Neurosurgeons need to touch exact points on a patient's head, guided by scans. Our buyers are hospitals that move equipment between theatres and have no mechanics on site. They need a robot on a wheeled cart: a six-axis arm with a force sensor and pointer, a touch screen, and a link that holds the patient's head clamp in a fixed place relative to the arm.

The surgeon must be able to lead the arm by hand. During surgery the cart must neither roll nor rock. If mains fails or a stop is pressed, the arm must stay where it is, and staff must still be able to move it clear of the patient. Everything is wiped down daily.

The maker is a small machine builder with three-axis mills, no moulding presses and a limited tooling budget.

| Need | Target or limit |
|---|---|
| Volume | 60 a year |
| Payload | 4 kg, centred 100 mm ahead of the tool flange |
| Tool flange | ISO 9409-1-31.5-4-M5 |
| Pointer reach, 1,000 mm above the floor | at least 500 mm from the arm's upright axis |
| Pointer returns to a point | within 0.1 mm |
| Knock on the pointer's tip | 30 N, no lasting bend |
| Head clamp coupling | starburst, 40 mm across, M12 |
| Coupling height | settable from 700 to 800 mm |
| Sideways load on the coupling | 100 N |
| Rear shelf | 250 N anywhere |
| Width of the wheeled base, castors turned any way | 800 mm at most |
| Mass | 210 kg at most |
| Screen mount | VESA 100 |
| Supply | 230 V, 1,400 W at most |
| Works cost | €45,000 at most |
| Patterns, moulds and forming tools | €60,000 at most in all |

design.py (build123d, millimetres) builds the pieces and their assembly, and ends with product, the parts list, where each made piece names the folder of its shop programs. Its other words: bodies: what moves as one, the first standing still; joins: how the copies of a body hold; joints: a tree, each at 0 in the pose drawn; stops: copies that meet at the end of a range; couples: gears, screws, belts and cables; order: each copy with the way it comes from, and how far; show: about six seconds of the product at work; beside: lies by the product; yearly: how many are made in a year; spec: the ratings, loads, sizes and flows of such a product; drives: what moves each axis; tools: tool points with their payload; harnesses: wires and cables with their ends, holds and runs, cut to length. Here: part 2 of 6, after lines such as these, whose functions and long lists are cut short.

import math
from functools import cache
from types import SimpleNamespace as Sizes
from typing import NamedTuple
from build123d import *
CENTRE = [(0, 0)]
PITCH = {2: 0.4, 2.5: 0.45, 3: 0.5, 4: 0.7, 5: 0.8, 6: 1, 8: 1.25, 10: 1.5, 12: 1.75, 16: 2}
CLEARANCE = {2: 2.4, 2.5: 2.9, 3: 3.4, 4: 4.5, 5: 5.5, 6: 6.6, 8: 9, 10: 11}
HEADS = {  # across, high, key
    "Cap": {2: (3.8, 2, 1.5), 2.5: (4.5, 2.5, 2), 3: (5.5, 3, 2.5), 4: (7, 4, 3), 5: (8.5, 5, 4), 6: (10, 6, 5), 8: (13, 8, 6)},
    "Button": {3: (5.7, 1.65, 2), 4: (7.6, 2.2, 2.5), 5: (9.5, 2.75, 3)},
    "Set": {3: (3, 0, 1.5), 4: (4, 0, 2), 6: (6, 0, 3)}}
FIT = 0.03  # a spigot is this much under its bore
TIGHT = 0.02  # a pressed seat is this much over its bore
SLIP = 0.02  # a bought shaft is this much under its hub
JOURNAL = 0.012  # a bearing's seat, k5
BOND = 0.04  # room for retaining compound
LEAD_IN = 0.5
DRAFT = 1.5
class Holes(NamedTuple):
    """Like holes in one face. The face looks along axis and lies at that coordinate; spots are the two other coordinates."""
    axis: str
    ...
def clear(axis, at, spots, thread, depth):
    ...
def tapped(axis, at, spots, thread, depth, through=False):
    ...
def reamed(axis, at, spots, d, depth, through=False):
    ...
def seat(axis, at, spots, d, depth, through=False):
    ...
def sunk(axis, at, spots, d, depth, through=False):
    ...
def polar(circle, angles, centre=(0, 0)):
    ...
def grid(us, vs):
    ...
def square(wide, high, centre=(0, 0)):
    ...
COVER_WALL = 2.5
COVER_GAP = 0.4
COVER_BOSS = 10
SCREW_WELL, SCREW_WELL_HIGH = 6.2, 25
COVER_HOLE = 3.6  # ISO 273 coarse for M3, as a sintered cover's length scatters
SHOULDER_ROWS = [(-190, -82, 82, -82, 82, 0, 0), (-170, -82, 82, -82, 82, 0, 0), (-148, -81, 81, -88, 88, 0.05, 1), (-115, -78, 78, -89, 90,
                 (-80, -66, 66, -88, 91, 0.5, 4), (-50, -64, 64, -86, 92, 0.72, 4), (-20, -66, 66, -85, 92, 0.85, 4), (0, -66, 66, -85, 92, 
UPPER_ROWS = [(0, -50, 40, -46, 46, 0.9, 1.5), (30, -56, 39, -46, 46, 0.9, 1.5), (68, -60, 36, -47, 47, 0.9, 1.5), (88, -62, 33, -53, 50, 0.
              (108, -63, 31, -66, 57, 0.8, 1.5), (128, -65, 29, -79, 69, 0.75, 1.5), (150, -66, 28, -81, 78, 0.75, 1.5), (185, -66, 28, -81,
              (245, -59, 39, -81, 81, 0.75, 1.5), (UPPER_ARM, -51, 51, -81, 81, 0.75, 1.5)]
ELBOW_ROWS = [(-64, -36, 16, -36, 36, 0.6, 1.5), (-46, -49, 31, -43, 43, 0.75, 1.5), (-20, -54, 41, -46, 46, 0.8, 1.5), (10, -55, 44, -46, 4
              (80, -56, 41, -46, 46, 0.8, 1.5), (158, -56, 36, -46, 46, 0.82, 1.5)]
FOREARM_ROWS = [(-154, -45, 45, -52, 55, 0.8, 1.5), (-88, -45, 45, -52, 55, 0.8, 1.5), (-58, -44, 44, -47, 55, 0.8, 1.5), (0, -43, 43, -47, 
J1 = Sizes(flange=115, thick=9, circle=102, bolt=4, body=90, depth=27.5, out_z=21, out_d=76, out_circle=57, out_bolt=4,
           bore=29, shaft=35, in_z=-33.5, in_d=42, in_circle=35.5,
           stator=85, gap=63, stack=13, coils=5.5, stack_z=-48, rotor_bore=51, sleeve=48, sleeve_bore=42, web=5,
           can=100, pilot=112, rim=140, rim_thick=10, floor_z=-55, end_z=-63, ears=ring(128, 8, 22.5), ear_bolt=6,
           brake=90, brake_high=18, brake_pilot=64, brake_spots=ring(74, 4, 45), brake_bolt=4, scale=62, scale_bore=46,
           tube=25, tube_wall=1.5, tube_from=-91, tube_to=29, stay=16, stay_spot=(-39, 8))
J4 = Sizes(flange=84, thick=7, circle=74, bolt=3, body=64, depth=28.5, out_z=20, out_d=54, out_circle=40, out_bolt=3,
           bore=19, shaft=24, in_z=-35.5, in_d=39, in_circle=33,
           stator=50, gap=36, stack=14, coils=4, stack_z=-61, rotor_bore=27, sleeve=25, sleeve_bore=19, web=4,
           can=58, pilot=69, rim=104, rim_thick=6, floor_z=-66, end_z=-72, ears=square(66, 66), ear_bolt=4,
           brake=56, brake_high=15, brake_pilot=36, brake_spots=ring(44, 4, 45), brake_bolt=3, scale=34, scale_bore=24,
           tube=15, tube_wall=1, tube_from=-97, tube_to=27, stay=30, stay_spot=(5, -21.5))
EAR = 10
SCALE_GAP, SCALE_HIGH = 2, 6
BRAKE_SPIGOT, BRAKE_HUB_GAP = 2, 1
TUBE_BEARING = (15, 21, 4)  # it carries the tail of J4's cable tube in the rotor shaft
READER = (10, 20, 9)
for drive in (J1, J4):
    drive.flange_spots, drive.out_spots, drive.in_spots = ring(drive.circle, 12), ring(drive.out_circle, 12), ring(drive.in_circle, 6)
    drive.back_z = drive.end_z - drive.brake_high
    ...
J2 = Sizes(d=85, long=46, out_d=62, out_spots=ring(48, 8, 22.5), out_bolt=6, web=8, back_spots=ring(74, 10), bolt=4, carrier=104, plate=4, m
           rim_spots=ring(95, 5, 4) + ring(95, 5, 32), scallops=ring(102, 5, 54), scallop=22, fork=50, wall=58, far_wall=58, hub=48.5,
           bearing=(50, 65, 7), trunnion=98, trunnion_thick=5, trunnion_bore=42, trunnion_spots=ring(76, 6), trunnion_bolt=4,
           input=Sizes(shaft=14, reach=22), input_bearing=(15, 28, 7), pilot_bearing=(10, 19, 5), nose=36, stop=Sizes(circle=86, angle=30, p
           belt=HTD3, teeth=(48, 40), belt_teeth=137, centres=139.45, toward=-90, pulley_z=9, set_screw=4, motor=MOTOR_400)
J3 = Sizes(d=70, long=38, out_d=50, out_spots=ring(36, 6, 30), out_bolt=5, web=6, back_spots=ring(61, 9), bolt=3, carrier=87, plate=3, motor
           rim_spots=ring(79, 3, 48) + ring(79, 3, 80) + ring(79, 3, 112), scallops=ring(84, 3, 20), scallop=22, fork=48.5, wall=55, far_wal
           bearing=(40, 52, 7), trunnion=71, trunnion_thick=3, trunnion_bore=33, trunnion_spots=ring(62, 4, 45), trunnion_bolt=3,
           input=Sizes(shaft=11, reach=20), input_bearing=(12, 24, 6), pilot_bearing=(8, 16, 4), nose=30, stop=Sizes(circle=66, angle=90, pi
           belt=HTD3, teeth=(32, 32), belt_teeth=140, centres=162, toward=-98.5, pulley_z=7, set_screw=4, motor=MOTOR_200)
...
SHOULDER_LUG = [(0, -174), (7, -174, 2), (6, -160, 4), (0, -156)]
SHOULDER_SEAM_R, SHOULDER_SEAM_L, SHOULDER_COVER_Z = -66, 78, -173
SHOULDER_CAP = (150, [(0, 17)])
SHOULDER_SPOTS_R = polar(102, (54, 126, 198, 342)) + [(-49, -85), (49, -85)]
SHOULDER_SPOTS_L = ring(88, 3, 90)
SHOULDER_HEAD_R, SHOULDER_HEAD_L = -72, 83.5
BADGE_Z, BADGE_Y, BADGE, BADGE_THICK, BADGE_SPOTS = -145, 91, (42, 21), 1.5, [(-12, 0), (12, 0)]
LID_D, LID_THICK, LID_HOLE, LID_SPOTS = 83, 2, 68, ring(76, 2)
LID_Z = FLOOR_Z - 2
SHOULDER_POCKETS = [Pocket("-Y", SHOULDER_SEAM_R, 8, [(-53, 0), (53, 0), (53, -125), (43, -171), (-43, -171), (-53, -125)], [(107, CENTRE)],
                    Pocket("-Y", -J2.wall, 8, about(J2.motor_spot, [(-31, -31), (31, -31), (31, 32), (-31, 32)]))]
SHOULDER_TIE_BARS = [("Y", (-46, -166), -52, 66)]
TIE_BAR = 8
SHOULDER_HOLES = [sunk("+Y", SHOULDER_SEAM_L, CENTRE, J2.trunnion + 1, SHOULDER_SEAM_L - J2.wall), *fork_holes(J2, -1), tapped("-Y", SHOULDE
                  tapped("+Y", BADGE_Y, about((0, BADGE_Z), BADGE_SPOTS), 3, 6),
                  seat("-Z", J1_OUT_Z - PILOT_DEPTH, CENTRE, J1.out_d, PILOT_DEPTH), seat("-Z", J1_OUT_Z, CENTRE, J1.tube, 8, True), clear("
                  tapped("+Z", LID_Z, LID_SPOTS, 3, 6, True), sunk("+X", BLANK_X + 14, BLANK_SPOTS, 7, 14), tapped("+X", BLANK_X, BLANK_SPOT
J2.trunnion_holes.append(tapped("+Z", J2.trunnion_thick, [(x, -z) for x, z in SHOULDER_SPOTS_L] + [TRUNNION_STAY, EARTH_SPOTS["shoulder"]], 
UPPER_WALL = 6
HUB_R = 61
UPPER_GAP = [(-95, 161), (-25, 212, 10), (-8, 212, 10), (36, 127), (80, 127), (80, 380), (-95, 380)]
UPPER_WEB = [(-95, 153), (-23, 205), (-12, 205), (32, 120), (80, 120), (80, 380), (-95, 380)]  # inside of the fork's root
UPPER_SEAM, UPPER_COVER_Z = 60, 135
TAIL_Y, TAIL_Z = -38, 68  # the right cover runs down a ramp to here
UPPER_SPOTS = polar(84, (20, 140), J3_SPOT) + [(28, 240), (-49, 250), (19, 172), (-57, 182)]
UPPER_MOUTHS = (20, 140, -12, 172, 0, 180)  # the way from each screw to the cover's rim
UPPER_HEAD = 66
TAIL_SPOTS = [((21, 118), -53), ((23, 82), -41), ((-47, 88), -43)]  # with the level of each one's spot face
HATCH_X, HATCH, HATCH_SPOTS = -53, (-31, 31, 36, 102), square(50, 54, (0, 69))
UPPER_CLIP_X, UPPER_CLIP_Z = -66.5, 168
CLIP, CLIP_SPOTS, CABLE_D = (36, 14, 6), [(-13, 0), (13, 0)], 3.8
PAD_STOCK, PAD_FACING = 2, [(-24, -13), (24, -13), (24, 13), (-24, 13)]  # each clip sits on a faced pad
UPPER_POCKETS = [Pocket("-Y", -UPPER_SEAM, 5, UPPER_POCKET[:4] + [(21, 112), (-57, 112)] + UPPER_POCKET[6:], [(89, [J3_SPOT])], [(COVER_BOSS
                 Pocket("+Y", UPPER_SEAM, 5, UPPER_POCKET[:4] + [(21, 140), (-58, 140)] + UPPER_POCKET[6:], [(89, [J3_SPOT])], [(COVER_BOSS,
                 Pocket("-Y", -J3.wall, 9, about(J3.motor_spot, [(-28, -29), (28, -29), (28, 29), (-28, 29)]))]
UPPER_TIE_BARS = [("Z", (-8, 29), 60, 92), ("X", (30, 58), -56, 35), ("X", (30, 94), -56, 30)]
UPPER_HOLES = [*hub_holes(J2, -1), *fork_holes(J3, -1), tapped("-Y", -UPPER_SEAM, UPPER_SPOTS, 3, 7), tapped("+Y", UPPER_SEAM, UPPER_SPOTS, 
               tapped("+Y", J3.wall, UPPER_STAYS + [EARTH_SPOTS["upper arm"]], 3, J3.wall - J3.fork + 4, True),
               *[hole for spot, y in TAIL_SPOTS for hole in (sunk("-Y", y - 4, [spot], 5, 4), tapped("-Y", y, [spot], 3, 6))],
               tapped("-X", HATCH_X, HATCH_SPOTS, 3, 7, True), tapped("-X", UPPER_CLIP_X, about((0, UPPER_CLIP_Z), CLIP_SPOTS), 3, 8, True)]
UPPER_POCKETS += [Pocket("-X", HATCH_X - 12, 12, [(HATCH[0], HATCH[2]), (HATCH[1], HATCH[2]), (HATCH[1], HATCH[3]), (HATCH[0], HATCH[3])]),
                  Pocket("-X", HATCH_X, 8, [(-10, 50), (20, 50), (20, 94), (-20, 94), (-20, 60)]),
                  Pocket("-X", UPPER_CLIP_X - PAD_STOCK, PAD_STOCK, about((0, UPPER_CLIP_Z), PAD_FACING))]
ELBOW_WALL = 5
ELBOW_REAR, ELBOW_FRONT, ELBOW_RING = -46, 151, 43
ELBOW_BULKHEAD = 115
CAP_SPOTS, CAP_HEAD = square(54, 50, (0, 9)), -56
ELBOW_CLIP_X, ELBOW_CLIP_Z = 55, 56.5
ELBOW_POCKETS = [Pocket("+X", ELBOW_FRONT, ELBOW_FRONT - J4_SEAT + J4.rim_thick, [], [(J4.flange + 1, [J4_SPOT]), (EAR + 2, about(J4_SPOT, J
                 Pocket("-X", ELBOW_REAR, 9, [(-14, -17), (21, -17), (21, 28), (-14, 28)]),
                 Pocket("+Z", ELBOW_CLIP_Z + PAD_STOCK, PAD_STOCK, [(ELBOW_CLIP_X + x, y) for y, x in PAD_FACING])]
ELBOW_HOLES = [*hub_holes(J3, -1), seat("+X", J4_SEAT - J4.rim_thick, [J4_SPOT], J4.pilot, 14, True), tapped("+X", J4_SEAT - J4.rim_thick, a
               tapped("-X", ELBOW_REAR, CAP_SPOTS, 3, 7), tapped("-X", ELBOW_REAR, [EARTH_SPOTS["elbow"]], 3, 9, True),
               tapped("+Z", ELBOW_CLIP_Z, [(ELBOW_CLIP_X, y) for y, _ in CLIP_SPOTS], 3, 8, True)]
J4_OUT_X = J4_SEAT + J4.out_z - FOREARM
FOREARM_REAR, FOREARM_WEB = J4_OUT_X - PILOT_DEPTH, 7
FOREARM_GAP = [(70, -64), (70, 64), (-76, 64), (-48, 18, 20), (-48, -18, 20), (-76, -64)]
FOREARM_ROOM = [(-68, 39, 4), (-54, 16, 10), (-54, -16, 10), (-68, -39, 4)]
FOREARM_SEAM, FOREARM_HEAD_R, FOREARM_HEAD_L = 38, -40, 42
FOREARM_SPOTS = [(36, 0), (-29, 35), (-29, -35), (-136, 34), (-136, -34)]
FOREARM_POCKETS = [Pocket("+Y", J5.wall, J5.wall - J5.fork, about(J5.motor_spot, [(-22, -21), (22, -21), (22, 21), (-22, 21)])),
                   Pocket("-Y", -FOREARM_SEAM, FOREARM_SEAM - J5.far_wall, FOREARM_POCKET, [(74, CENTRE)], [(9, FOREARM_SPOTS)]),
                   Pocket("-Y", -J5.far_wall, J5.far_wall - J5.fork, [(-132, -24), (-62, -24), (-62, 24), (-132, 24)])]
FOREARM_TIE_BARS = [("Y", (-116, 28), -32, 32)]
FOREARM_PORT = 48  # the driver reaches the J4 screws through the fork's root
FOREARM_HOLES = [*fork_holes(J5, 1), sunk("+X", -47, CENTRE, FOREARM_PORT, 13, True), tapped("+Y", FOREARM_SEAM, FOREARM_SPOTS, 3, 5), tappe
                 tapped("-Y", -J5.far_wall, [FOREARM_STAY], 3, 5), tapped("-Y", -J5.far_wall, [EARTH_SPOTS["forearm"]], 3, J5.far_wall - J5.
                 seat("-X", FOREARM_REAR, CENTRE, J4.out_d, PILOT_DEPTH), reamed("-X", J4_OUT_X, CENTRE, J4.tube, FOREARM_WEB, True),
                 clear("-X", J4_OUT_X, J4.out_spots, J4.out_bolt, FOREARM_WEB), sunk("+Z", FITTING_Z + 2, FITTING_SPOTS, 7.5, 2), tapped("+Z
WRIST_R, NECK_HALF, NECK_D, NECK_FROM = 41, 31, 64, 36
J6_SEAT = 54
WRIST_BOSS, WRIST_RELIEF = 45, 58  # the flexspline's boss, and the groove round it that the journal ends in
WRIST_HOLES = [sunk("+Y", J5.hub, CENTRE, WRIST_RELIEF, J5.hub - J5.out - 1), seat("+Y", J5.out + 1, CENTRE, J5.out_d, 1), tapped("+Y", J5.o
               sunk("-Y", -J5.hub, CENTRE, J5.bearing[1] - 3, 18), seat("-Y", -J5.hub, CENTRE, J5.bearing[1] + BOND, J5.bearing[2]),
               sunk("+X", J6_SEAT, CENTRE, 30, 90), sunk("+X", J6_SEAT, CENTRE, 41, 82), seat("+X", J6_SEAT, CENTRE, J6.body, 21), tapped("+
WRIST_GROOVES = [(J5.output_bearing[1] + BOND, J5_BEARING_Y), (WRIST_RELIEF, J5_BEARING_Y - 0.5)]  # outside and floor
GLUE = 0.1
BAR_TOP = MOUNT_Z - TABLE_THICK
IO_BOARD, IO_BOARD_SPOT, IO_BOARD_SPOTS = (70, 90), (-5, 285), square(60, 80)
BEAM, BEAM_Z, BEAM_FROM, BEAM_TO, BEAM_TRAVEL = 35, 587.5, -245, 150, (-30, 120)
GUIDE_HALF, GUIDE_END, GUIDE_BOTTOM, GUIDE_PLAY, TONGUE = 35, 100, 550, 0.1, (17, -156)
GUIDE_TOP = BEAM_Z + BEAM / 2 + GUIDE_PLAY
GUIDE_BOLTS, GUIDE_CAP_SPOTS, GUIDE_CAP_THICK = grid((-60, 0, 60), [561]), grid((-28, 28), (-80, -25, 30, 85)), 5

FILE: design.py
GIB, GIB_TAB, GIB_SPOTS = 3, (-62, -42), grid((-92, -42, 15, 65), [BEAM_Z])  # set screws close a bronze gib on the beam until it has no side play
GIB_BACK, CHANNEL = BEAM / 2 + GIB, (-BEAM / 2, BEAM / 2 + GIB + 0.5)
LATCH_Y, LATCH_PITCH, LATCH_PIN, LATCH_SHOULDER, BEAM_STOP_Y = -138, 30, 6, 8.5, 45
HANGER_THICK, HANGER_FLANGE = 5, 55
HANGER_SIDE = [(0, BAR_TOP), (0, 805, 10), (-80, 590, 10), (-80, GUIDE_BOTTOM, 5), (80, GUIDE_BOTTOM, 5), (80, 590, 10), (125, 805, 10), (125, BAR_TOP)]
WEB, WEB_Y, WEB_Z, WEB_BOLTS = (16, 180), (12, 72), 625, (20, 90, 160)  # two webs close the hangers to a box
WEB_SPOTS = grid(WEB_Y, [WEB_Z + z for z in WEB_BOLTS])
WEB_HOLES = [tapped(axis, side * GUIDE_HALF, grid([0], WEB_BOLTS), 6, 13) for axis, side in (("+X", 1), ("-X", -1))]
ROD_Y, ROD_D, ROD_TOP = -221, 25, 850
ROD_SPIGOT = (22, 33)  # a screw through the beam's end keys it and draws it tight
ROD_HOLES = [tapped("-Y", -ROD_SPIGOT[0] / 2, [(0, -BEAM / 2)], 8, ROD_SPIGOT[0], True)]
BLOCK, BLOCK_TOP, BLOCK_TURN, LINK_SPOT = (124, 66, 42), 647, 8, (34, -16)
LINK_FROM, LINK_TO, LINK_SPIGOT = -42, 190, (20, 12)
LINK_HOLES = [tapped("+Y", ROD_D / 2, [(0, LINK_TO + BLOCK[1] / 2 + HEADS["Cap"][4][0] / 2)], 4, 9)]  # a screw's head keeps the rod in the block
SLIT, SLIT_END = 2, -16
LEVERS = {"Long lever": ("-X", -48, (21, -21), 60), "Short lever": ("+X", 60, (0, -34), 40)}  # face, its level, spot, length of the M8 stud
LEVER_SIZES = {"Long lever": (92, 21), "Short lever": (78, 13)}  # reach and foot; the long one's foot is a needle thrust bearing
ROSETTE_D, ROSETTE_THICK, ROSETTE_TEETH, ROSETTE_ROD_Z = 40, 30, 24, 13  # takes the starburst of a skull clamp
DRAW_SCREW, DRAW_RING = (12, 44), (16, 1)  # thread and length; the ring that keeps it in the rosette
GUIDE_HOLES = [tapped("+Z", GUIDE_TOP, GUIDE_CAP_SPOTS, 5, 12), tapped("+Z", BEAM_Z - BEAM / 2, [(0, LATCH_Y)], 12, 20, True),
               tapped("+X", GUIDE_HALF, GUIDE_BOLTS, 8, 13), tapped("-X", -GUIDE_HALF, GUIDE_BOLTS, 8, 13), tapped("+X", GUIDE_HALF, GIB_SPOTS, 6, GUIDE_HALF - CHANNEL[1], True)]
BEAM_HOLES = [reamed("+Z", BEAM_Z + BEAM / 2, [(0, ROD_Y)], ROD_SPIGOT[0], BEAM, True), tapped("+Z", BEAM_Z + BEAM / 2, [(0, BEAM_STOP_Y)], 6, 12),
              reamed("-Z", BEAM_Z - BEAM / 2, grid([0], range(LATCH_Y + BEAM_TRAVEL[0], LATCH_Y + BEAM_TRAVEL[1] + 1, LATCH_PITCH)), LATCH_PIN + FIT, 8)]
BEAM_END_HOLES = [clear("-Y", BEAM_FROM, [(0, BEAM_Z)], 8, ROD_Y - BEAM_FROM - 7)]
BLOCK_HOLES = [seat("+Z", 0, CENTRE, ROD_D, BLOCK[2], True), seat("-Y", -BLOCK[1] / 2, [LINK_SPOT], ROD_D, BLOCK[1], True)]
for (axis, level, spot, long), (_, lever_foot), slit_x in zip(LEVERS.values(), LEVER_SIZES.values(), (0, LINK_SPOT[0])):
    far_side = slit_x - math.copysign(SLIT / 2, level)
    BLOCK_HOLES += [sunk(axis, math.copysign(BLOCK[0] / 2, level), [spot], lever_foot + 1, BLOCK[0] / 2 - abs(level)), Holes(axis, level, [spot], CLEARANCE[8], abs(level - slit_x), "sunk"),
                    tapped(axis, far_side, [spot], 8, long - abs(level - far_side) + 2)]

# Monitor on its swing arm; its back is VESA 100
MONITOR, MONITOR_BEZEL, MONITOR_HUMP, VESA = (520, 18, 312), (7, 7, 18), (300, 25, 180), square(100, 100)
SWING_Z, SWING_LENGTH, SWING_RISE, SWING_TURN, HEAD_TURN, MONITOR_TILT = 1150, 305, 170, 178, -219, -3
EYE_TURN, MONITOR_PORTS = -125, {"video": ("HDMI", (40, 30)), "touch": ("USB-A", (10, 30)), "power": ("barrel", (-20, 30))}
SWING_RANGE, PAN_RANGE = (-210, 20), (-100, 5)
SWING_STOP, PAN_STOP = Sizes(circle=40, angle=0, d=6, reach=5), Sizes(circle=27, angle=0, d=4, reach=4)
SWING_SOCKET_HOLES = [tapped("+X", 30, [(0, -32)], 6, 8, True)]
MONITOR_HOLES = [tapped("+Y", MONITOR[1] + MONITOR_HUMP[1], VESA, 4, 9)]


# ---------------------------------------------------------------- shapes that many pieces share
PLANES = {"X": Plane.YZ, "Y": Plane.XZ, "Z": Plane.XY}
ALONG_X = Plane((0, 0, 0), (0, 0, -1), (1, 0, 0))  # a link that runs along x; its rows give depth downward
SKINS = {"shoulder": (SHOULDER_ROWS, True, Plane.XY), "upper arm": (UPPER_ROWS, True, Plane.XY), "elbow": (ELBOW_ROWS, False, ALONG_X), "forearm": (FOREARM_ROWS, True, ALONG_X)}
CUT, KEEP = Mode.SUBTRACT, Mode.INTERSECT


def way(axis):
    """The unit vector of "+X", "-Y" and so on."""
    return Vector(*[(axis[-1] == a) * (-1 if axis[0] == "-" else 1) for a in "XYZ"])


def point(axis, at, spot):
    """The point at a spot of the face that lies square to an axis."""
    return PLANES[axis[-1]].from_local_coords(tuple(spot)) + way(axis[-1]) * at


def on(axis, at, spot=(0, 0)):
    """The place on a face, with z looking out of it."""
    return Location(Plane(point(axis, at, spot), PLANES[axis[-1]].x_dir, way(axis)))


def outline(corners):
    """A polygon whose corners (u, v, radius) may be rounded."""
    with BuildSketch() as shape:
        turn = sum(a[0] * b[1] - a[1] * b[0] for a, b in zip(corners, [*corners[1:], corners[0]]))
        Polygon(*[c[:2] for c in corners[::1 if turn > 0 else -1]], align=None)
        for u, v, radius in (c for c in corners if len(c) > 2):
            fillet(shape.vertices().sort_by_distance((u, v, 0))[0], radius)
    return shape.sketch


def window(u0, u1, v0, v1, radius=0):
    return outline([(u, v, radius)[:3 if radius else 2] for u, v in ((u0, v0), (u1, v0), (u1, v1), (u0, v1))])


def discs(d, spots=CENTRE):
    with BuildSketch() as shape:
        with Locations(*spots):
            Circle(d / 2)
    return shape.sketch


def prism(axis, sketch, start, end):
    """A sketch extruded along an axis, from one coordinate to another."""
    with BuildPart() as solid:
        with BuildSketch(Plane(way(axis) * start, PLANES[axis].x_dir, PLANES[axis].z_dir)):
            add(sketch)
        extrude(amount=end - start, dir=way(axis))
    return solid.part


def turned(profile, plane=Plane.XY):
    """A profile of (radius, height) corners revolved about the plane's normal."""
    with BuildPart() as solid:
        with BuildSketch(Plane(plane.origin, plane.x_dir, -plane.y_dir)):
            add(outline(profile))
        revolve(axis=Axis(plane.origin, plane.z_dir))
    return solid.part


def drafted(corners, half):
    """A block that is widest at y = 0 and leans in to both sides, as a core does."""
    with BuildPart() as solid:
        with BuildSketch(Plane.XZ):
            add(outline(corners))
        extrude(amount=half, taper=DRAFT)
        mirror(about=Plane.XZ)
    return solid.part


def block(x0, x1, y0, y1, z0, z1):
    return Solid.make_box(x1 - x0, y1 - y0, z1 - z0, Plane((x0, y0, z0)))


def slab(x0, x1, z0, z1, half, stock):
    """What lies between a casting's end faces; with stock for machining they get draft."""
    if not stock:
        return block(x0, x1, -half, half, z0, z1)
    more = stock + half * math.tan(math.radians(DRAFT))
    return drafted([(x0 - more, z0 - more), (x1 + more, z0 - more), (x1 + more, z1 + more), (x0 - more, z1 + more)], half)


def rod(axis, d, start, end, spots=CENTRE):
    return prism(axis, discs(d, spots), start, end)


def sleeve(bore, d, start, end):
    return turned([(bore / 2, start), (d / 2, start), (d / 2, end), (bore / 2, end)])


def slots(long, wide, spots=CENTRE, angle=0):
    with BuildSketch() as shape:
        with Locations(*spots):
            SlotOverall(long, wide, rotation=angle)
    return shape.sketch


def stop_groove(stop, span):
    """The arc that a stop runs in; its ends meet the stop after these turns."""
    short = math.degrees(2 * STOP_PLAY / stop.circle)
    start, end = stop.angle + min(span) + short, stop.angle + max(span) - short
    with BuildSketch() as shape:
        with BuildLine() as path:
            CenterArc((0, 0), stop.circle / 2, start, end - start)
        SlotArc(path.wire(), stop.d + 2 * STOP_PLAY)
    return shape.sketch


def hexagon(across):
    with BuildSketch() as shape:
        RegularPolygon(across / 2, 6, major_radius=False)
    return shape.sketch


def drilled_depth(holes):
    """How far the drill's full size goes: past the tap or the reamer."""
    return holes.depth + (0 if holes.through else 2 * PITCH[holes.d] if holes.kind == "tap" else 1 if holes.kind == "ream" else 0)


def drill_size(holes):
    return round({"tap": holes.d - PITCH.get(holes.d, 0) + 0.001, "ream": holes.d - (0.2 if holes.d < 13 else 0.5)}.get(holes.kind, holes.d), 1)


def bores(table):
    """The solids that a table of holes takes away."""
    tools = []
    for holes in table:
        r, deep = holes.d / 2, drilled_depth(holes)
        mouth = [(r + LEAD_IN, 0), (r, -LEAD_IN)] if holes.kind == "seat" else [(r, 0)]
        tip = [(drill_size(holes) / 2, -holes.depth), (drill_size(holes) / 2, -deep)] if deep > holes.depth else []
        tool = turned([(0, 0), *mouth, (r, -holes.depth), *tip, (0, -deep)]).solid()
        tools += [on(holes.axis, holes.at, spot) * tool for spot in holes.spots]
    return tools


def pocket_outline(pocket):
    with BuildSketch() as shape:
        if pocket.corners:
            add(outline(pocket.corners))
        for d, spots in pocket.rounds:
            add(discs(d, spots))
        for d, spots in pocket.bosses:
            add(discs(d, spots), mode=CUT)
    face = shape.faces().sort_by(SortBy.AREA)[-1]
    if pocket.radius:  # the cutter leaves the corners round
        face = Face(face.outer_wire().offset_2d(-pocket.radius).offset_2d(pocket.radius))
    return face


def pockets(table):
    return [prism(p.axis[1], pocket_outline(p), p.at, p.at - p.depth * sum(way(p.axis))) for p in table]


def tie_bars(table):
    """Cast bars that the harness is tied to."""
    return [rod(axis, TIE_BAR, start, end, [spot]) for axis, spot, start, end in table]


def quarters(z, x0, x1, y0, y1, full, lean):
    """The four arcs of a link's section. full: 0 an ellipse, 1 nearly square; lean: its draft from y = 0."""
    side, corner, arcs = 0.414 + 0.586 * full, 0.776 + 0.224 * full, []
    for sign, b in ((1, y0), (1, y1), (-1, y1), (-1, y0)):
        slope = abs(b) * math.tan(math.radians(lean))
        poles = [(1, 0), (1, side), (corner, corner), (side, 1), (0, 1)]
        arcs.append(Edge.make_bezier(*[((x0 + x1) / 2 + sign * u * ((x1 - x0) / 2 - v * slope), v * b, z) for u, v in poles[::1 if sign * b > 0 else -1]]))
    return arcs


def even(rows, step=10):
    """Rows at even steps, on curves that pass through the given ones, never overshoot them and end level."""
    rates = [[(v - u) / (b[0] - a[0]) for u, v in zip(a, b)] for a, b in zip(rows, rows[1:])]
    slopes = [rates[0], *([2 * p * q / (p + q) if p * q > 0 else 0 for p, q in zip(a, b)] for a, b in zip(rates, rates[1:])), [1] + [0] * 6]
    count, out = round((rows[-1][0] - rows[0][0]) / step), []
    for i in range(count):
        z = rows[0][0] + i * (rows[-1][0] - rows[0][0]) / count
        k = max(n for n, row in enumerate(rows) if row[0] <= z)
        h = rows[k + 1][0] - rows[k][0]
        t = (z - rows[k][0]) / h
        out.append([(1 + 2 * t) * (1 - t) ** 2 * a + t * (1 - t) ** 2 * h * p + t * t * (3 - 2 * t) * b + t * t * (t - 1) * h * q for a, b, p, q in zip(rows[k], rows[k + 1], slopes[k], slopes[k + 1])])
    return out + [rows[-1]]


@cache
def skin(link, wall=0):
    """The outer body of a link, or the room that a wall leaves in it: a loft through its rows, ending in a barrel round the next axis."""
    rows, barrel, plane = SKINS[link]
    rows = [(z, x0 + wall, x1 - wall, y0 + wall, y1 - wall, full, lean) for z, x0, x1, y0, y1, full, lean in even(rows)]
    body = Solid.make_loft([plane * Wire(quarters(*row)) for row in rows])
    if barrel:
        pivot = plane.from_local_coords((0, 0, rows[-1][0]))
        sides = [f for f in body.faces() if f.geom_type != GeomType.PLANE or (f.center() - pivot).length > 20]
        body = Solid(Shell(sides + [Face.revolve(plane * arc, -180, Axis(pivot, (0, 1, 0))) for arc in quarters(*rows[-1])[:2]]))
    return body


# ---------------------------------------------------------------- the arm's castings; stock is what the foundry leaves on machined faces
ACROSS = Plane(on("+Y", 0))  # profiles turned about a y axis


def base_body(stock=0):
    """The fixed base with its foot and connector box."""
    lean = math.tan(math.radians(DRAFT))
    with BuildPart() as body:
        with BuildSketch(Plane.XY.offset(-stock)):
            RectangleRounded(FOOT + 2 * stock * lean, FOOT + 2 * stock * lean, FOOT_CORNER)
        extrude(amount=FOOT_THICK + stock, taper=DRAFT)
        add(turned([(0, 1), (BASE_D / 2 + BASE_HIGH * lean, 1), (BASE_D / 2 - stock * lean, BASE_HIGH + stock), (0, BASE_HIGH + stock)]))
        fillet(body.edges(Select.NEW), 3)
        with BuildSketch(Plane.XY.offset(J1.stop.z + STOP_BOSS / 2)):
            add(window(STOP_BOSS_X, -J1.stop.tip, -STOP_BOSS / 2, STOP_BOSS / 2, 3))
        extrude(amount=-BOX_HIGH, taper=-DRAFT)
        fillet(body.edges(Select.NEW), 3)
        with BuildSketch(Plane.XY.offset(-stock)):
            add(window(BOX_X - 5, -40, -BOX_HALF - 3, BOX_HALF + 3))
        extrude(amount=BOX_HIGH + stock, taper=DRAFT)
        if not stock:
            add([block(BOX_X - 10, BOX_X, -FOOT, FOOT, BOX_STEP, BOX_HIGH), block(FOOT_EDGE, FOOT, -FOOT, FOOT, 0, FOOT_THICK)], mode=CUT)
    return body.part


def base_room(stock=0):
    with BuildPart() as room:
        add(turned([(0, -stock), (72, -stock), (72, LEDGE_Z - LEDGE_THICK, 4), (0, LEDGE_Z - LEDGE_THICK)]))
        add(prism("X", outline(BOX_WINDOW), BOX_X - 4 * stock, -30))
    return room.part


def make_base():
    with BuildPart() as base:
        add(base_body())
        add(base_room(), mode=CUT)
        add(bores(BASE_HOLES), mode=CUT)
    return base.part


def badge_pad(side):
    with BuildPart() as pad:
        with BuildSketch(Plane(on(("+Y", "-Y")[side < 0], side * 80, (0, BADGE_Z)))):
            SlotOverall(BADGE[0] + 14, BADGE[1] + 14)
        extrude(amount=BADGE_Y - 80, taper=20)
    return pad.part


def shoulder_cover_room(side, inset=0, lift=0):
    """What the cover of that side takes of the shoulder's skin."""
    if side > 0:
        return rod("Y", SHOULDER_CAP[0] - 2 * inset, SHOULDER_SEAM_L + lift, 100, SHOULDER_CAP[1])
    return block(-100, 100, -100, SHOULDER_SEAM_R - lift, SHOULDER_COVER_Z + inset, 100)


def shoulder_body(stock=0):
    with BuildPart() as body:
        add(skin("shoulder") & slab(-100, 100, SKIRT_Z, 100, 95, stock))
        add(turned(SHOULDER_HUB) & slab(-100, 100, J1_OUT_Z - PILOT_DEPTH, 0, 70, stock))
        add(Pos(80, 0, 0) * turned(SHOULDER_LUG, Plane.XY.rotated((0, 0, 150))))
        add([badge_pad(1), drafted(STOP_LUG, STOP_LUG_HALF)])
        add([shoulder_cover_room(side, stock, stock) for side in (-1, 1)], mode=CUT)
    return body.part


def shoulder_room():
    """The motor's room in the foot, and the cable way up the left cheek."""
    with BuildPart() as room:
        add(skin("shoulder", SHOULDER_WALL) & block(-100, 100, -J2.fork, 100, SKIRT_Z + SHOULDER_WALL, 100))
        add(prism("Y", outline([(x, z - FLOOR_THICK, *r) for x, z, *r in SHOULDER_GAP]), -J2.wall, J2.wall + 2), mode=CUT)
        add(turned([(0, WELL_Z), (46, WELL_Z, 4), (61, -186, 4), (61, -170), (0, -170)]))
        add([rod("Z", LID_D + 2, LID_Z, FLOOR_Z + 2), rod("Z", LID_HOLE, FLOOR_Z - 2 * FLOOR_THICK, FLOOR_Z)])
        add(tie_bars(SHOULDER_TIE_BARS), mode=CUT)
    return room.part


def shoulder_gap():
    return drafted(SHOULDER_GAP, 66) & prism("Z", outline(SHOULDER_FLARE + [(x, -y) for x, y in SHOULDER_FLARE[::-1]]), -200, 100)


def make_shoulder():
    with BuildPart() as shoulder:
        add(shoulder_body())
        add(shoulder_gap(), mode=CUT)
        add(shoulder_room(), mode=CUT)
        add(pockets(SHOULDER_POCKETS), mode=CUT)
        add(bores(SHOULDER_HOLES), mode=CUT)
    return shoulder.part


def upper_cover_outline(inset=0):
    return outline([(-75, UPPER_COVER_Z + inset, 30), (37, UPPER_COVER_Z + inset, 30), (70, 380), (-85, 380)])


def upper_cover_room(side, inset=0, lift=0):
    if side > 0:
        return prism("Y", upper_cover_outline(inset), UPPER_SEAM + lift, 100)
    return prism("X", outline([(-UPPER_SEAM - lift, 380), (-UPPER_SEAM - lift, UPPER_COVER_Z + 3 * lift), (TAIL_Y - inset, TAIL_Z + inset), (-100, TAIL_Z - 3 + inset), (-100, 380)]), -100, 100)


def hub(radius, half, stock):
    """A barrel across a link, with draft to both ends."""
    end = radius - half * math.tan(math.radians(DRAFT))
    edge = [(end - 2 - stock, half + stock), (end, half - 2)]
    return turned([(0, half + stock), *edge, (radius, 0), *[(r, -y) for r, y in edge[::-1]], (0, -half - stock)], ACROSS.rotated((0, 70, 0)))


def cup(joint, radius):
    """The hollow in a hub's right side that the reducer reaches into."""
    floor = -joint.out - PILOT_DEPTH
    return turned([(0, floor), (radius - 1, floor, 4), (radius + 0.5, -56), (0, -56)], ACROSS)


def hub_groove(joint, side):
    """The end stop's groove in that side of a hub."""
    return prism("Y", stop_groove(joint.stop, joint.span), side * joint.hub, side * joint.stop.floor)


def clip_pad(x, z, turn=0):
    return Pos(x, 0, z) * Rot(0, turn, 0) * drafted([(-9, -4), (9, -4), (8, PAD_STOCK), (-8, PAD_STOCK)], CLIP[0] / 2 + 1)


def upper_body(stock=0):
    with BuildPart() as body:
        add(skin("upper arm"))
        add([upper_cover_room(1, stock, stock), upper_cover_room(-1, 0, stock)], mode=CUT)
        add([hub(HUB_R, J2.hub, stock), clip_pad(UPPER_CLIP_X, UPPER_CLIP_Z, -90)])
        add(cup(J2, 51), mode=CUT)
    return body.part


def upper_room():
    web = J2.web - J2.out + 2
    with BuildPart() as room:
        add(skin("upper arm", UPPER_WALL) & block(-100, 100, -J3.fork, 100, 20, 210))
        add([prism("Y", outline(UPPER_WEB), -60, 100), block(-100, 100, J3.fork - 4, 100, 162, 220), rod("Y", 108, -60, 60), rod("Y", 113, -60, web - 1),
             block(-100, HATCH_X + 7, -60, 60, 0, HATCH[3] + 4), Pos(0, 7, -5) * upper_cover_room(-1), *[rod("Y", 14, -60, y + 10, [spot]) for spot, y in TAIL_SPOTS]], mode=CUT)
        add(turned([(0, web), (54.5, web, 4), (54.5, 38, 4), (0, 38)], ACROSS) - block(-100, HATCH_X + 7, -60, 60, 20, 100))
        add(tie_bars(UPPER_TIE_BARS), mode=CUT)
    return room.part


def make_upper_arm():
    with BuildPart() as arm:
        add(upper_body())
        add(drafted(UPPER_GAP, J3.fork), mode=CUT)
        add(upper_room(), mode=CUT)
        add([*pockets(UPPER_POCKETS), hub_groove(J2, 1)], mode=CUT)
        add(bores(UPPER_HOLES), mode=CUT)
    return arm.part


def elbow_body(stock=0):
    with BuildPart() as body:
        add(skin("elbow") & slab(ELBOW_REAR, ELBOW_FRONT, -100, 100, 50, stock))
        add([hub(ELBOW_RING, J3.hub, stock), clip_pad(ELBOW_CLIP_X, ELBOW_CLIP_Z)])
        add(cup(J3, 36.5), mode=CUT)
    return body.part


def elbow_room():
    with BuildPart() as room:
        add(skin("elbow", ELBOW_WALL) & block(ELBOW_REAR + 9, ELBOW_BULKHEAD, -60, 60, -60, 70))
        web = J3.web - J3.out + 2
        add(turned([(0, -60), (41, -60), (41, web - 11), (31, web), (0, web)], ACROSS), mode=CUT)
        add([rod("Y", 82, J3.hub - 10, 60), rod("X", 12, ELBOW_REAR, ELBOW_REAR + 12, CAP_SPOTS)], mode=CUT)
    return room.part


def make_elbow_housing():
    with BuildPart() as elbow:
        add(elbow_body())
        add(elbow_room(), mode=CUT)
        add([*pockets(ELBOW_POCKETS), hub_groove(J3, 1)], mode=CUT)
        add(bores(ELBOW_HOLES), mode=CUT)
    return elbow.part


def forearm_body(stock=0):
    with BuildPart() as body:
        add(skin("forearm") & slab(FOREARM_REAR, 100, -100, 100, FOREARM_SEAM + stock, stock))
    return body.part


def forearm_room():
    web = J4_OUT_X + FOREARM_WEB
    with BuildPart() as room:
        add(prism("Y", outline([(web, -39, 4), (web, 39, 4), *FOREARM_ROOM]), -J5.fork, J5.fork))
        fillet(room.faces().filter_by(Axis.Y).edges(), 3)
        add(tie_bars(FOREARM_TIE_BARS), mode=CUT)
    return room.part


def make_forearm():
    with BuildPart() as forearm:
        add(forearm_body())
        add(drafted(FOREARM_GAP, J5.fork), mode=CUT)
        add(forearm_room(), mode=CUT)
        add(pockets(FOREARM_POCKETS), mode=CUT)
        add(bores(FOREARM_HOLES), mode=CUT)
    return forearm.part


def wrist_outline():
    with BuildSketch() as side:
        Circle(WRIST_R)
        add(window(0, J6_SEAT, -NECK_HALF, NECK_HALF))
        fillet(side.vertices().filter_by(lambda v: 20 < v.X < 40), 12)
    return side.sketch


def make_wrist_body():
    with BuildPart() as wrist:
        add(prism("Y", wrist_outline(), -J5.hub, J5.hub))
        add(on("+X", 0) * sleeve(NECK_D, 120, NECK_FROM, J6_SEAT), mode=CUT)
        add([on("+Y", 0) * sleeve(WRIST_BOSS, d, floor, J5.hub) for d, floor in WRIST_GROOVES], mode=CUT)
        add([*bores(WRIST_HOLES), hub_groove(J5, -1)], mode=CUT)
    return wrist.part


# ---------------------------------------------------------------- the arm's covers, cut from the same skins
def screw_wells(axis, head, spots, reach=30):
    """Counterbores for sunk M3 screws whose heads bear at this level."""
    return [sunk(axis, head + SCREW_WELL_HIGH * sum(way(axis)), spots, SCREW_WELL, SCREW_WELL_HIGH), Holes(axis, head, spots, COVER_HOLE, reach, through=True)]


def well_mouths(head, spots, angles):
    """A well close to a side cover's rim opens toward it, so that no feather edge is left"""
    return [prism("Y", slots(2 * SCREW_WELL, SCREW_WELL, polar(SCREW_WELL, [angle], spot), angle), head, head + math.copysign(SCREW_WELL_HIGH, head)) for spot, angle in zip(spots, angles)]


BADGE_INSERTS = [sunk("-Y", -BADGE_Y, about((0, BADGE_Z), BADGE_SPOTS), 4, 8, True)]

def make_shoulder_belt_cover():
    with BuildPart() as cover:
        add(skin("shoulder") & shoulder_cover_room(-1, COVER_GAP))
        add(badge_pad(-1))
        add(skin("shoulder", COVER_WALL) - rod("Y", COVER_BOSS + 3, -100, 0, SHOULDER_SPOTS_R), mode=CUT)
        add(bores(screw_wells("-Y", SHOULDER_HEAD_R, SHOULDER_SPOTS_R) + BADGE_INSERTS), mode=CUT)
    return cover.part


def make_shoulder_cap():
    with BuildPart() as cover:
        add(skin("shoulder") & shoulder_cover_room(1, COVER_GAP))
        add(skin("shoulder", COVER_WALL) - rod("Y", COVER_BOSS, 0, 100, SHOULDER_SPOTS_L), mode=CUT)
        add(rod("Y", COVER_BOSS - 1, J2.wall + J2.trunnion_thick, SHOULDER_SEAM_L + 1, SHOULDER_SPOTS_L))
        add(bores(screw_wells("+Y", SHOULDER_HEAD_L, SHOULDER_SPOTS_L)), mode=CUT)
    return cover.part


def make_upper_belt_cover():
    tail_spot, tail_y = TAIL_SPOTS[0]
    with BuildPart() as cover:
        add(skin("upper arm") & upper_cover_room(-1, COVER_GAP))
        add(skin("upper arm", COVER_WALL) - rod("Y", COVER_BOSS + 1, -100, 0, UPPER_SPOTS + [spot for spot, _ in TAIL_SPOTS]), mode=CUT)
        add(well_mouths(-UPPER_HEAD, UPPER_SPOTS, UPPER_MOUTHS) + well_mouths(tail_y - 4, [tail_spot], [0]), mode=CUT)
        add(bores(screw_wells("-Y", -UPPER_HEAD, UPPER_SPOTS) + [hole for spot, y in TAIL_SPOTS for hole in screw_wells("-Y", y - 4, [spot])]), mode=CUT)
    return cover.part


def make_upper_cable_cover():
    with BuildPart() as cover:
        add(skin("upper arm") & upper_cover_room(1, COVER_GAP))
        add(skin("upper arm", COVER_WALL) - rod("Y", COVER_BOSS + 1, 0, 100, UPPER_SPOTS), mode=CUT)
        add(well_mouths(UPPER_HEAD, UPPER_SPOTS, UPPER_MOUTHS), mode=CUT)
        add(bores(screw_wells("+Y", UPPER_HEAD, UPPER_SPOTS)), mode=CUT)
    return cover.part


def make_upper_hatch():
    y0, y1, z0, z1 = HATCH
    with BuildPart() as hatch:
        add(skin("upper arm") & prism("X", window(y0 + COVER_GAP, y1 - COVER_GAP, z0 + COVER_GAP, z1 - COVER_GAP, 4.5), -80, HATCH_X))
        add(bores(screw_wells("-X", HATCH_X - 2, HATCH_SPOTS)), mode=CUT)
    return hatch.part


def make_elbow_cap():
    with BuildPart() as cap:
        add(skin("elbow") & block(-100, ELBOW_REAR, -60, 60, -60, 70))
        fillet(cap.faces().sort_by(Axis.X)[0].edges(), 8)
        add((skin("elbow", COVER_WALL + 1) & block(ELBOW_ROWS[0][0] + 3, 0, -60, 60, -60, 70)) - rod("X", COVER_BOSS + 1, -100, 0, CAP_SPOTS), mode=CUT)
        add(bores(screw_wells("-X", CAP_HEAD, CAP_SPOTS)), mode=CUT)
    return cap.part


def forearm_cover(side, head):
    with BuildPart() as cover:
        add(skin("forearm") & prism("Y", window(FOREARM_REAR, 60, -48, 48, 14), side * FOREARM_SEAM, side * 60))
        add((skin("forearm", COVER_WALL) & prism("Y", window(FOREARM_REAR + COVER_WALL, 60, -46, 46, 12), -60, 60)) - rod("Y", COVER_BOSS, -60, 60, FOREARM_SPOTS), mode=CUT)
        add(well_mouths(head, FOREARM_SPOTS[:1], [0]), mode=CUT)
        add(bores(screw_wells(("+Y", "-Y")[side < 0], head, FOREARM_SPOTS)), mode=CUT)
    return cover.part


def make_forearm_belt_cover():
    return forearm_cover(1, FOREARM_HEAD_L)


def make_forearm_cable_cover():
    return forearm_cover(-1, FOREARM_HEAD_R)


def make_port_plug():
    """It closes the fork's root, bedded in silicone."""
    with BuildPart() as stopper:
        add(rod("X", FOREARM_PORT - 2 * GLUE, -58, -40))
        add(drafted(FOREARM_GAP, J5.fork), mode=CUT)
    return stopper.part


def make_oval_plate():
    with BuildPart() as plate:
        with BuildSketch():
            SlotOverall(*BADGE)
            add(discs(CLEARANCE[3], BADGE_SPOTS), mode=CUT)
        extrude(amount=BADGE_THICK)
    return plate.part


def make_floor_lid():
    with BuildPart() as lid:
        with BuildSketch():
            Circle(LID_D / 2)
            add(discs(CLEARANCE[3], LID_SPOTS), mode=CUT)
        extrude(amount=LID_THICK)
    return lid.part


CLIP_HOLES = [clear("-Z", 0, CLIP_SPOTS, 3, CLIP[2])]


def make_cable_clip():
    """A saddle that squeezes the sensor's cable against a link."""
    with BuildPart() as clip:
        with BuildSketch():
            RectangleRounded(CLIP[0], CLIP[1], 3)
        extrude(amount=CLIP[2])
        add(block(-CABLE_D / 2, CABLE_D / 2, -CLIP[1], CLIP[1], 0, CABLE_D - 0.2), mode=CUT)
        add(bores(CLIP_HOLES), mode=CUT)
    return clip.part


def socket_plate_outline():
    with BuildSketch() as plate:
        add(window(-BOX_HALF, BOX_HALF, 12, BOX_HIGH - 3, 5))
        add(discs(SOCKET_D + 0.5, [SOCKET_SPOT]), mode=CUT)
        add(discs(CLEARANCE[4], BOX_SPOTS), mode=CUT)
        add(discs(14, about(CELL_BOARD_SPOT, [CELL_HEADER])), mode=CUT)
    return plate.sketch


def make_socket_plate():
    with BuildPart() as plate:
        add(prism("X", socket_plate_outline(), BOX_X - PLATE_THICK, BOX_X))
        add(bores(SOCKET_PLATE_HOLES), mode=CUT)
    return plate.part


def board(size, spots):
    with BuildPart() as laminate:
        with BuildSketch():
            Rectangle(*size)
            add(discs(3.2, spots), mode=CUT)
        extrude(amount=BOARD_THICK)
    return laminate.part


def make_encoder_board():
    return board(CELL_BOARD, CELL_BOARD_SPOTS)


def make_interface_board():
    return board(IO_BOARD, IO_BOARD_SPOTS)


# ---------------------------------------------------------------- hollow drives of J1 and J4
def can_profile(drive):
    """The motor housing's outside, from its flange down, and its inside."""
    pilot, step = (drive.pilot - 3 * FIT) / 2, -drive.depth - 5
    outside = [(drive.rim / 2, 0), (drive.rim / 2, -drive.rim_thick), (pilot, -drive.rim_thick), (pilot, step + 1), (pilot - 1, step), (drive.can / 2, step),
               (drive.can / 2, drive.end_z + LEAD_IN), (drive.can / 2 - LEAD_IN, drive.end_z)]
    stator, ledge = (drive.stator + BOND) / 2, -drive.depth - 0.5
    inside = [(drive.body / 2 + LEAD_IN, 0), (drive.body / 2, -LEAD_IN), (drive.body / 2, ledge), (stator + LEAD_IN, ledge), (stator, ledge - LEAD_IN), (stator, drive.stack_z),
              (stator - 1.2, drive.stack_z), (stator - 1.2, drive.floor_z), (drive.brake_pilot / 2, drive.floor_z), (drive.brake_pilot / 2, drive.end_z)]
    return outside, inside


def lathed(outside, inside):
    return turned(outside + (inside[::-1] or [(0, outside[-1][1]), (0, outside[0][1])]))


def make_j1_motor_housing():
    with BuildPart() as can:
        add(lathed(*can_profile(J1)))
        add(bores(J1.can_holes), mode=CUT)
    return can.part


def ear_outline():
    with BuildSketch() as flange:
        Circle(J4.flange / 2)
        for angle in (45, -45):
            SlotCenterToCenter(2 * math.hypot(*J4.ears[0]), EAR, rotation=angle)
        fillet(flange.vertices().filter_by(lambda v: abs(math.hypot(v.X, v.Y) - J4.flange / 2) < 0.01 and min(abs(v.X), abs(v.Y)) > 5), 5.5)
    return flange.sketch


def make_j4_motor_housing():
    with BuildPart() as can:
        add(lathed(*can_profile(J4)))
        add(prism("Z", ear_outline(), J4.end_z, 0), mode=KEEP)
        add(bores(J4.can_holes), mode=CUT)
    return can.part


def rotor_shaft_profile(drive):
    """A hollow shaft: it is centred on the reducer's input, and rotor, brake hub and encoder ring are bonded to its steps."""
    top, end, shoulder = drive.in_z + 2.5, drive.tail_z, max(drive.stack_z + drive.stack + 2, drive.in_z - drive.web)
    rim, hub_z, scale_z = max(drive.in_d, drive.rotor_bore) / 2 + 2, drive.end_z - BRAKE_HUB_GAP, drive.back_z - SCALE_GAP
    rotor, hub_seat, scale_seat = ((d - BOND) / 2 for d in (drive.rotor_bore, drive.sleeve, drive.scale_bore))
    outside = [(rim, top), (rim, shoulder), (rotor, shoulder), (rotor, hub_z), (hub_seat, hub_z), (hub_seat, scale_z), (scale_seat, scale_z), (scale_seat, end + LEAD_IN), (scale_seat - LEAD_IN, end)]
    inside = [(drive.in_d / 2 + LEAD_IN, top), (drive.in_d / 2, top - LEAD_IN), (drive.in_d / 2, drive.in_z)]
    if drive is J1:  # the screws lie inside
        return outside, inside + [(drive.bore / 2, drive.in_z), (drive.bore / 2, drive.in_z - drive.web), (drive.sleeve_bore / 2, drive.in_z - drive.web), (drive.sleeve_bore / 2, end)]
    bearing_seat, floor = (TUBE_BEARING[1] + BOND) / 2, end + TUBE_BEARING[2]
    return outside, inside + [(drive.sleeve_bore / 2, drive.in_z), (drive.sleeve_bore / 2, floor), (bearing_seat, floor), (bearing_seat, end)]


def rotor_shaft(drive):
    with BuildPart() as shaft:
        add(lathed(*rotor_shaft_profile(drive)))
        add(bores(drive.sleeve_holes), mode=CUT)
    return shaft.part


def make_j1_rotor_shaft():
    return rotor_shaft(J1)


def make_j4_rotor_shaft():
    return rotor_shaft(J4)


def cable_bush(drive):
    """It rounds the mouth of a cable tube, whose end is z = 0."""
    r = drive.tube / 2 - drive.tube_wall
    return turned([(r - 0.6, -5), (r + TIGHT, -5), (r + TIGHT, 0), (drive.tube / 2 - 0.1, 0), (drive.tube / 2 - 0.1, 1.5), (r - 0.6, 1.5, 1.2)])


def cable_tube(drive):
    """It turns with the link, and keeps the harness off the fast shaft."""
    with BuildPart() as tube:
        add(sleeve(drive.tube - 2 * drive.tube_wall, drive.tube - BOND, drive.tube_from, drive.tube_to))
    return tube.part


def make_j1_cable_tube():
    return cable_tube(J1)


def make_j4_cable_tube():
    return cable_tube(J4)


def hollow_reducer(drive):
    shaft, out, top = drive.shaft / 2 + 0.3, drive.out_d / 2 + 0.3, drive.out_z - 3
    with BuildPart() as case:
        add(turned([(shaft, -drive.depth), (drive.body / 2 - 0.8, -drive.depth), ((drive.body - FIT) / 2, 0.8 - drive.depth), ((drive.body - FIT) / 2, 0), (drive.flange / 2, 0),
                    (drive.flange / 2, drive.thick), (drive.body / 2, drive.thick), (drive.body / 2, top), (out, top), (out, 2), (shaft, 2)]))
        add(bores([clear("+Z", drive.thick, drive.flange_spots, drive.bolt, drive.thick)]), mode=CUT)
    return case.part


def hollow_output(drive):
    with BuildPart() as output:
        add(sleeve(drive.shaft + 0.6, drive.out_d - FIT, 2.3, drive.out_z))
        add(bores(drive.out_holes), mode=CUT)
    return output.part


def hollow_input(drive):
    with BuildPart() as shaft:
        add(sleeve(drive.bore, drive.shaft, drive.in_z, drive.out_z - 1))
        add(sleeve(drive.bore, drive.in_d - FIT, drive.in_z, -drive.depth - 0.3))
        add(bores(drive.in_holes), mode=CUT)
    return shaft.part


def stator(drive):
    with BuildPart() as stack:
        add(sleeve(drive.gap, drive.stator, drive.stack_z, drive.stack_z + drive.stack))
        add(sleeve(drive.gap + 2.6, drive.stator - 4, drive.stack_z - drive.coils, drive.stack_z + drive.stack + drive.coils))
        with Locations((0, 0, drive.stack_z + drive.stack / 2)):
            with PolarLocations(drive.gap / 2, 18):
                Box(2.4, 1.2, drive.stack, mode=CUT)  # slot mouths
    return stack.part


def rotor(drive):
    return sleeve(drive.rotor_bore, drive.gap - 1.2, drive.stack_z - 2, drive.stack_z + drive.stack + 2)


def brake(drive):
    with BuildPart() as magnet:
        bore = drive.sleeve / 2 + 3.3
        add(lathed([(drive.brake / 2, drive.back_z), (drive.brake / 2, drive.end_z), *spigot(drive.brake_pilot, drive.end_z, drive.end_z + BRAKE_SPIGOT)],
                   [(bore, drive.back_z), (bore, drive.end_z + BRAKE_SPIGOT)]))
        add(sleeve(drive.sleeve, drive.sleeve + 14.6, drive.end_z - 6.3, drive.end_z - 2.7), mode=CUT)
        add(bores(drive.brake_holes), mode=CUT)
    return magnet.part


def brake_disc(drive):
    with BuildPart() as disc:
        add(sleeve(drive.sleeve, drive.sleeve + 6, drive.end_z - 12, drive.end_z - BRAKE_HUB_GAP))
        add(sleeve(drive.sleeve, drive.sleeve + 14, drive.end_z - 6, drive.end_z - 3))
    return disc.part


def encoder_ring(drive):
    return sleeve(drive.scale_bore, drive.scale, drive.back_z - SCALE_GAP - SCALE_HIGH, drive.back_z - SCALE_GAP)


def encoder_reader(drive):
    with BuildPart() as reader:
        with Locations((drive.reader_x, 0, drive.back_z - READER[2] / 2)):
            Box(*READER)
        add(bores([clear("+Z", drive.back_z, drive.reader_spots, 2.5, READER[2])]), mode=CUT)
    return reader.part


# ---------------------------------------------------------------- belt-driven joints and the tool roll
def cup_reducer(joint):
    """Circular spline, crossed roller bearing and seals in one round case; the nose on its back holds the input shaft's bearing."""
    cavity, front, bearing_seat, lip = joint.out_d / 2 + 0.2, 2.5 - joint.long, joint.input_bearing[1] / 2, joint.plate - 1
    with BuildPart() as case:
        add(turned([(bearing_seat - 1.5, lip), (bearing_seat - 1.5, joint.plate), (joint.nose / 2, joint.plate), (joint.nose / 2, 0), ((joint.d - FIT) / 2, 0), ((joint.d - FIT) / 2, front + 1),
                    (joint.d / 2 - 1, front), (cavity, front), (cavity, joint.input_z), (bearing_seat, joint.input_z), (bearing_seat, lip)]))
        add(bores(joint.back_holes), mode=CUT)
    return case.part


def cup_output(joint):
    """The output flange with its flexspline, and the seat of the input shaft's second bearing."""
    with BuildPart() as output:
        add(rod("Z", joint.out_d - FIT, -joint.long, joint.input_z - 1))
        add([rod("Z", joint.out_d - 2, joint.pilot_z + joint.pilot_bearing[2], 0), rod("Z", joint.pilot_bearing[1], joint.pilot_z, 0), rod("Z", joint.pilot_bearing[1] - 2, joint.pilot_z - 1, 0)], mode=CUT)
        add(bores(joint.out_holes), mode=CUT)
    return output.part


def make_j5_reducer():
    """The circular spline; the carrier is centred in its step."""
    with BuildPart() as spline:
        add(sleeve(J5.cup + 0.1, J5.d - FIT, -J5.spline, 0))
        add([rod("Z", J5.step[0], -J5.step[1] - 0.2, 0), *bores(J5.back_holes)], mode=CUT)
    return spline.part


def make_j5_output():
    """The flexspline: its boss is screwed to the wrist from inside the cup."""
    with BuildPart() as cup_spline:
        add(rod("Z", J5.cup, 1.5 - J5.long, J5.input_z - 0.5))
        add(rod("Z", J5.cup - 1, 2 - J5.long, 0), mode=CUT)
        add(rod("Z", J5.out_d - FIT, -J5.long, J5.cup_floor - J5.long))
        add([rod("Z", J5.pilot_bearing[1], -J5.long, 0), *bores(J5.out_holes)], mode=CUT)
    return cup_spline.part


def journal_profile():
    journal, top, flange = (J5.output_bearing[0] - BOND) / 2, -J5.spline, -J5.spline - J5.journal_flange
    shoulder, rim = J5.journal_z + J5.output_bearing[2], (J5.d - FIT) / 2
    outside = [(rim, top), (rim, flange + LEAD_IN), (rim - LEAD_IN, flange), (journal + 1, flange), (journal + 1, shoulder), (journal, shoulder),
               (journal, J5.journal_z + LEAD_IN), (journal - LEAD_IN, J5.journal_z)]
    return outside, [(WRIST_BOSS / 2 + 0.5, top), (WRIST_BOSS / 2 + 0.5, J5.journal_z)]


def make_j5_journal():
    """It reaches from the cheek into the wrist's second bearing, so that the flexspline carries torque only."""
    with BuildPart() as journal:
        add(lathed(*journal_profile()))
        add(bores(J5.journal_holes), mode=CUT)
    return journal.part


def flatted_shaft(motor, start, room=0):
    """It slips into its hub and drives it by the flat."""
    with BuildPart() as shaft:
        add(rod("Z", motor.shaft - SLIP + room, start, motor.reach))
        add(block((motor.shaft + room) / 2 - SHAFT_FLAT, 20, -20, 20, 4 + room, motor.reach), mode=CUT)
    return shaft.part


def wave_generator(joint):
    """The cam on its shaft, which runs in a ball bearing on each side of it."""
    (journal, _, wide), cam_d, cam_z = joint.input_bearing, *((J5.cup - 1.2, -5.5) if joint is J5 else (joint.out_d - 2.4, -joint.long / 2.5))
    with BuildPart() as cam:
        add(flatted_shaft(joint.input, 0))
        add([rod("Z", journal, cam_z, joint.input_z + wide), rod("Z", journal + 2, cam_z, joint.input_z), rod("Z", cam_d, cam_z, joint.input_z - 0.5)])
        add([rod("Z", joint.pilot_bearing[0], joint.pilot_z + 0.5, cam_z), rod("Z", joint.pilot_bearing[0] + 1.5, joint.pilot_z + joint.pilot_bearing[2], cam_z)])
    return cam.part


def carrier_outline(joint):
    with BuildSketch() as plate:
        Circle(joint.carrier / 2)
        add(discs(joint.scallop, joint.scallops), mode=CUT)
        if joint is not J5:
            Circle(joint.nose / 2 + 0.25, mode=CUT)
    return plate.sketch


def carrier(joint):
    """It holds the reducer in the fork's cheek."""
    with BuildPart() as plate:
        extrude(carrier_outline(joint), amount=joint.plate)
        add(bores(joint.carrier_holes), mode=CUT)
    return plate.part


def motor_plate_outline(joint):
    with BuildSketch() as plate:
        add(outline(joint.plate_corners))
        Circle(joint.motor.pilot / 2 + 0.15, mode=CUT)
        add(slots(CLEARANCE[joint.bolt] + BELT_TAKE_UP, CLEARANCE[joint.bolt], joint.plate_spots, joint.toward), mode=CUT)
    return plate.sketch


def motor_plate(joint):
    """It slides in its slots to tighten the belt."""
    with BuildPart() as plate:
        extrude(motor_plate_outline(joint), amount=joint.motor_plate)
        add(bores(joint.plate_holes), mode=CUT)
    return plate.part


def trunnion_profile(joint):
    journal, pilot, bore = (joint.bearing[0] + JOURNAL) / 2, (joint.bearing[1] + 1 - FIT) / 2, joint.trunnion_bore / 2
    top, cheek, shoulder = joint.trunnion_thick, joint.fork - joint.far_wall, joint.hub + END_ROOM - joint.far_wall
    end = shoulder - joint.bearing[2]
    outside = [(joint.trunnion / 2, top), (joint.trunnion / 2, 0), (pilot, 0), (pilot, cheek + LEAD_IN), (pilot - LEAD_IN, cheek), (journal + 1.5, cheek), (journal + 1.5, shoulder),
               (journal, shoulder), (journal, end + LEAD_IN), (journal - LEAD_IN, end)]
    return outside, [(bore + 2.5, top), (bore, top - 2.5), (bore, end + 1), (bore + 1, end)]


def stop_notch(joint):
    """Its flanks back the stop pin's tail. It runs out to the flange's rim, so that the pilot alone centres the trunnion."""
    stop = joint.stop
    return slots(2.5 * stop.pin, stop.pin + 2 * FIT, polar(stop.circle + stop.pin, [-stop.angle]), -stop.angle)


def trunnion(joint):
    """A hollow pin for the second bearing; the harness runs through it."""
    with BuildPart() as pin:
        add(lathed(*trunnion_profile(joint)))
        add(bores(joint.trunnion_holes), mode=CUT)
        if joint is not J5:
            add(prism("Z", stop_notch(joint), 0, joint.trunnion_thick), mode=CUT)
    return pin.part


def make_j2_carrier():
    return carrier(J2)


def make_j2_motor_plate():
    return motor_plate(J2)


def make_j2_trunnion():
    return trunnion(J2)


def make_j3_carrier():
    return carrier(J3)


def make_j3_motor_plate():
    return motor_plate(J3)


def make_j3_trunnion():
    return trunnion(J3)


def j5_carrier_profile():
    bearing_seat, lip = (J5.input_bearing[1] + SLIP) / 2, J5.input_z + J5.input_bearing[2]
    outside = [(J5.carrier / 2, J5.plate), (J5.carrier / 2, 0), *spigot(J5.step[0], 0, J5.input_z)]
    return outside, [(bearing_seat - 1, J5.plate), (bearing_seat - 1, lip), (bearing_seat, lip), (bearing_seat, J5.input_z + 0.3), (bearing_seat + 0.3, J5.input_z)]


def make_j5_carrier():
    """It holds the gear set in the fork's cheek, and the input shaft's bearing."""
    with BuildPart() as plate:
        add(lathed(*j5_carrier_profile()))
        add([rod("Z", J5.scallop, 0, J5.plate, J5.scallops), *bores(J5.carrier_holes)], mode=CUT)
    return plate.part


def make_j5_motor_plate():
    return motor_plate(J5)


def make_j5_trunnion():
    return trunnion(J5)


def race(size):
    """What a bearing's ring adds to its diameter."""
    return min(4, (size[1] - size[0]) / 3)


def bearing_inner(size):
    bore, d, wide = size
    with BuildPart() as inner:
        add(sleeve(bore, bore + race(size), 0, wide))
        chamfer(inner.edges().filter_by(GeomType.CIRCLE), race(size) / 10)
        add(sleeve(bore + 1, d - race(size) - 0.1, 0.2 * wide, 0.8 * wide))  # balls and cage
    return inner.part
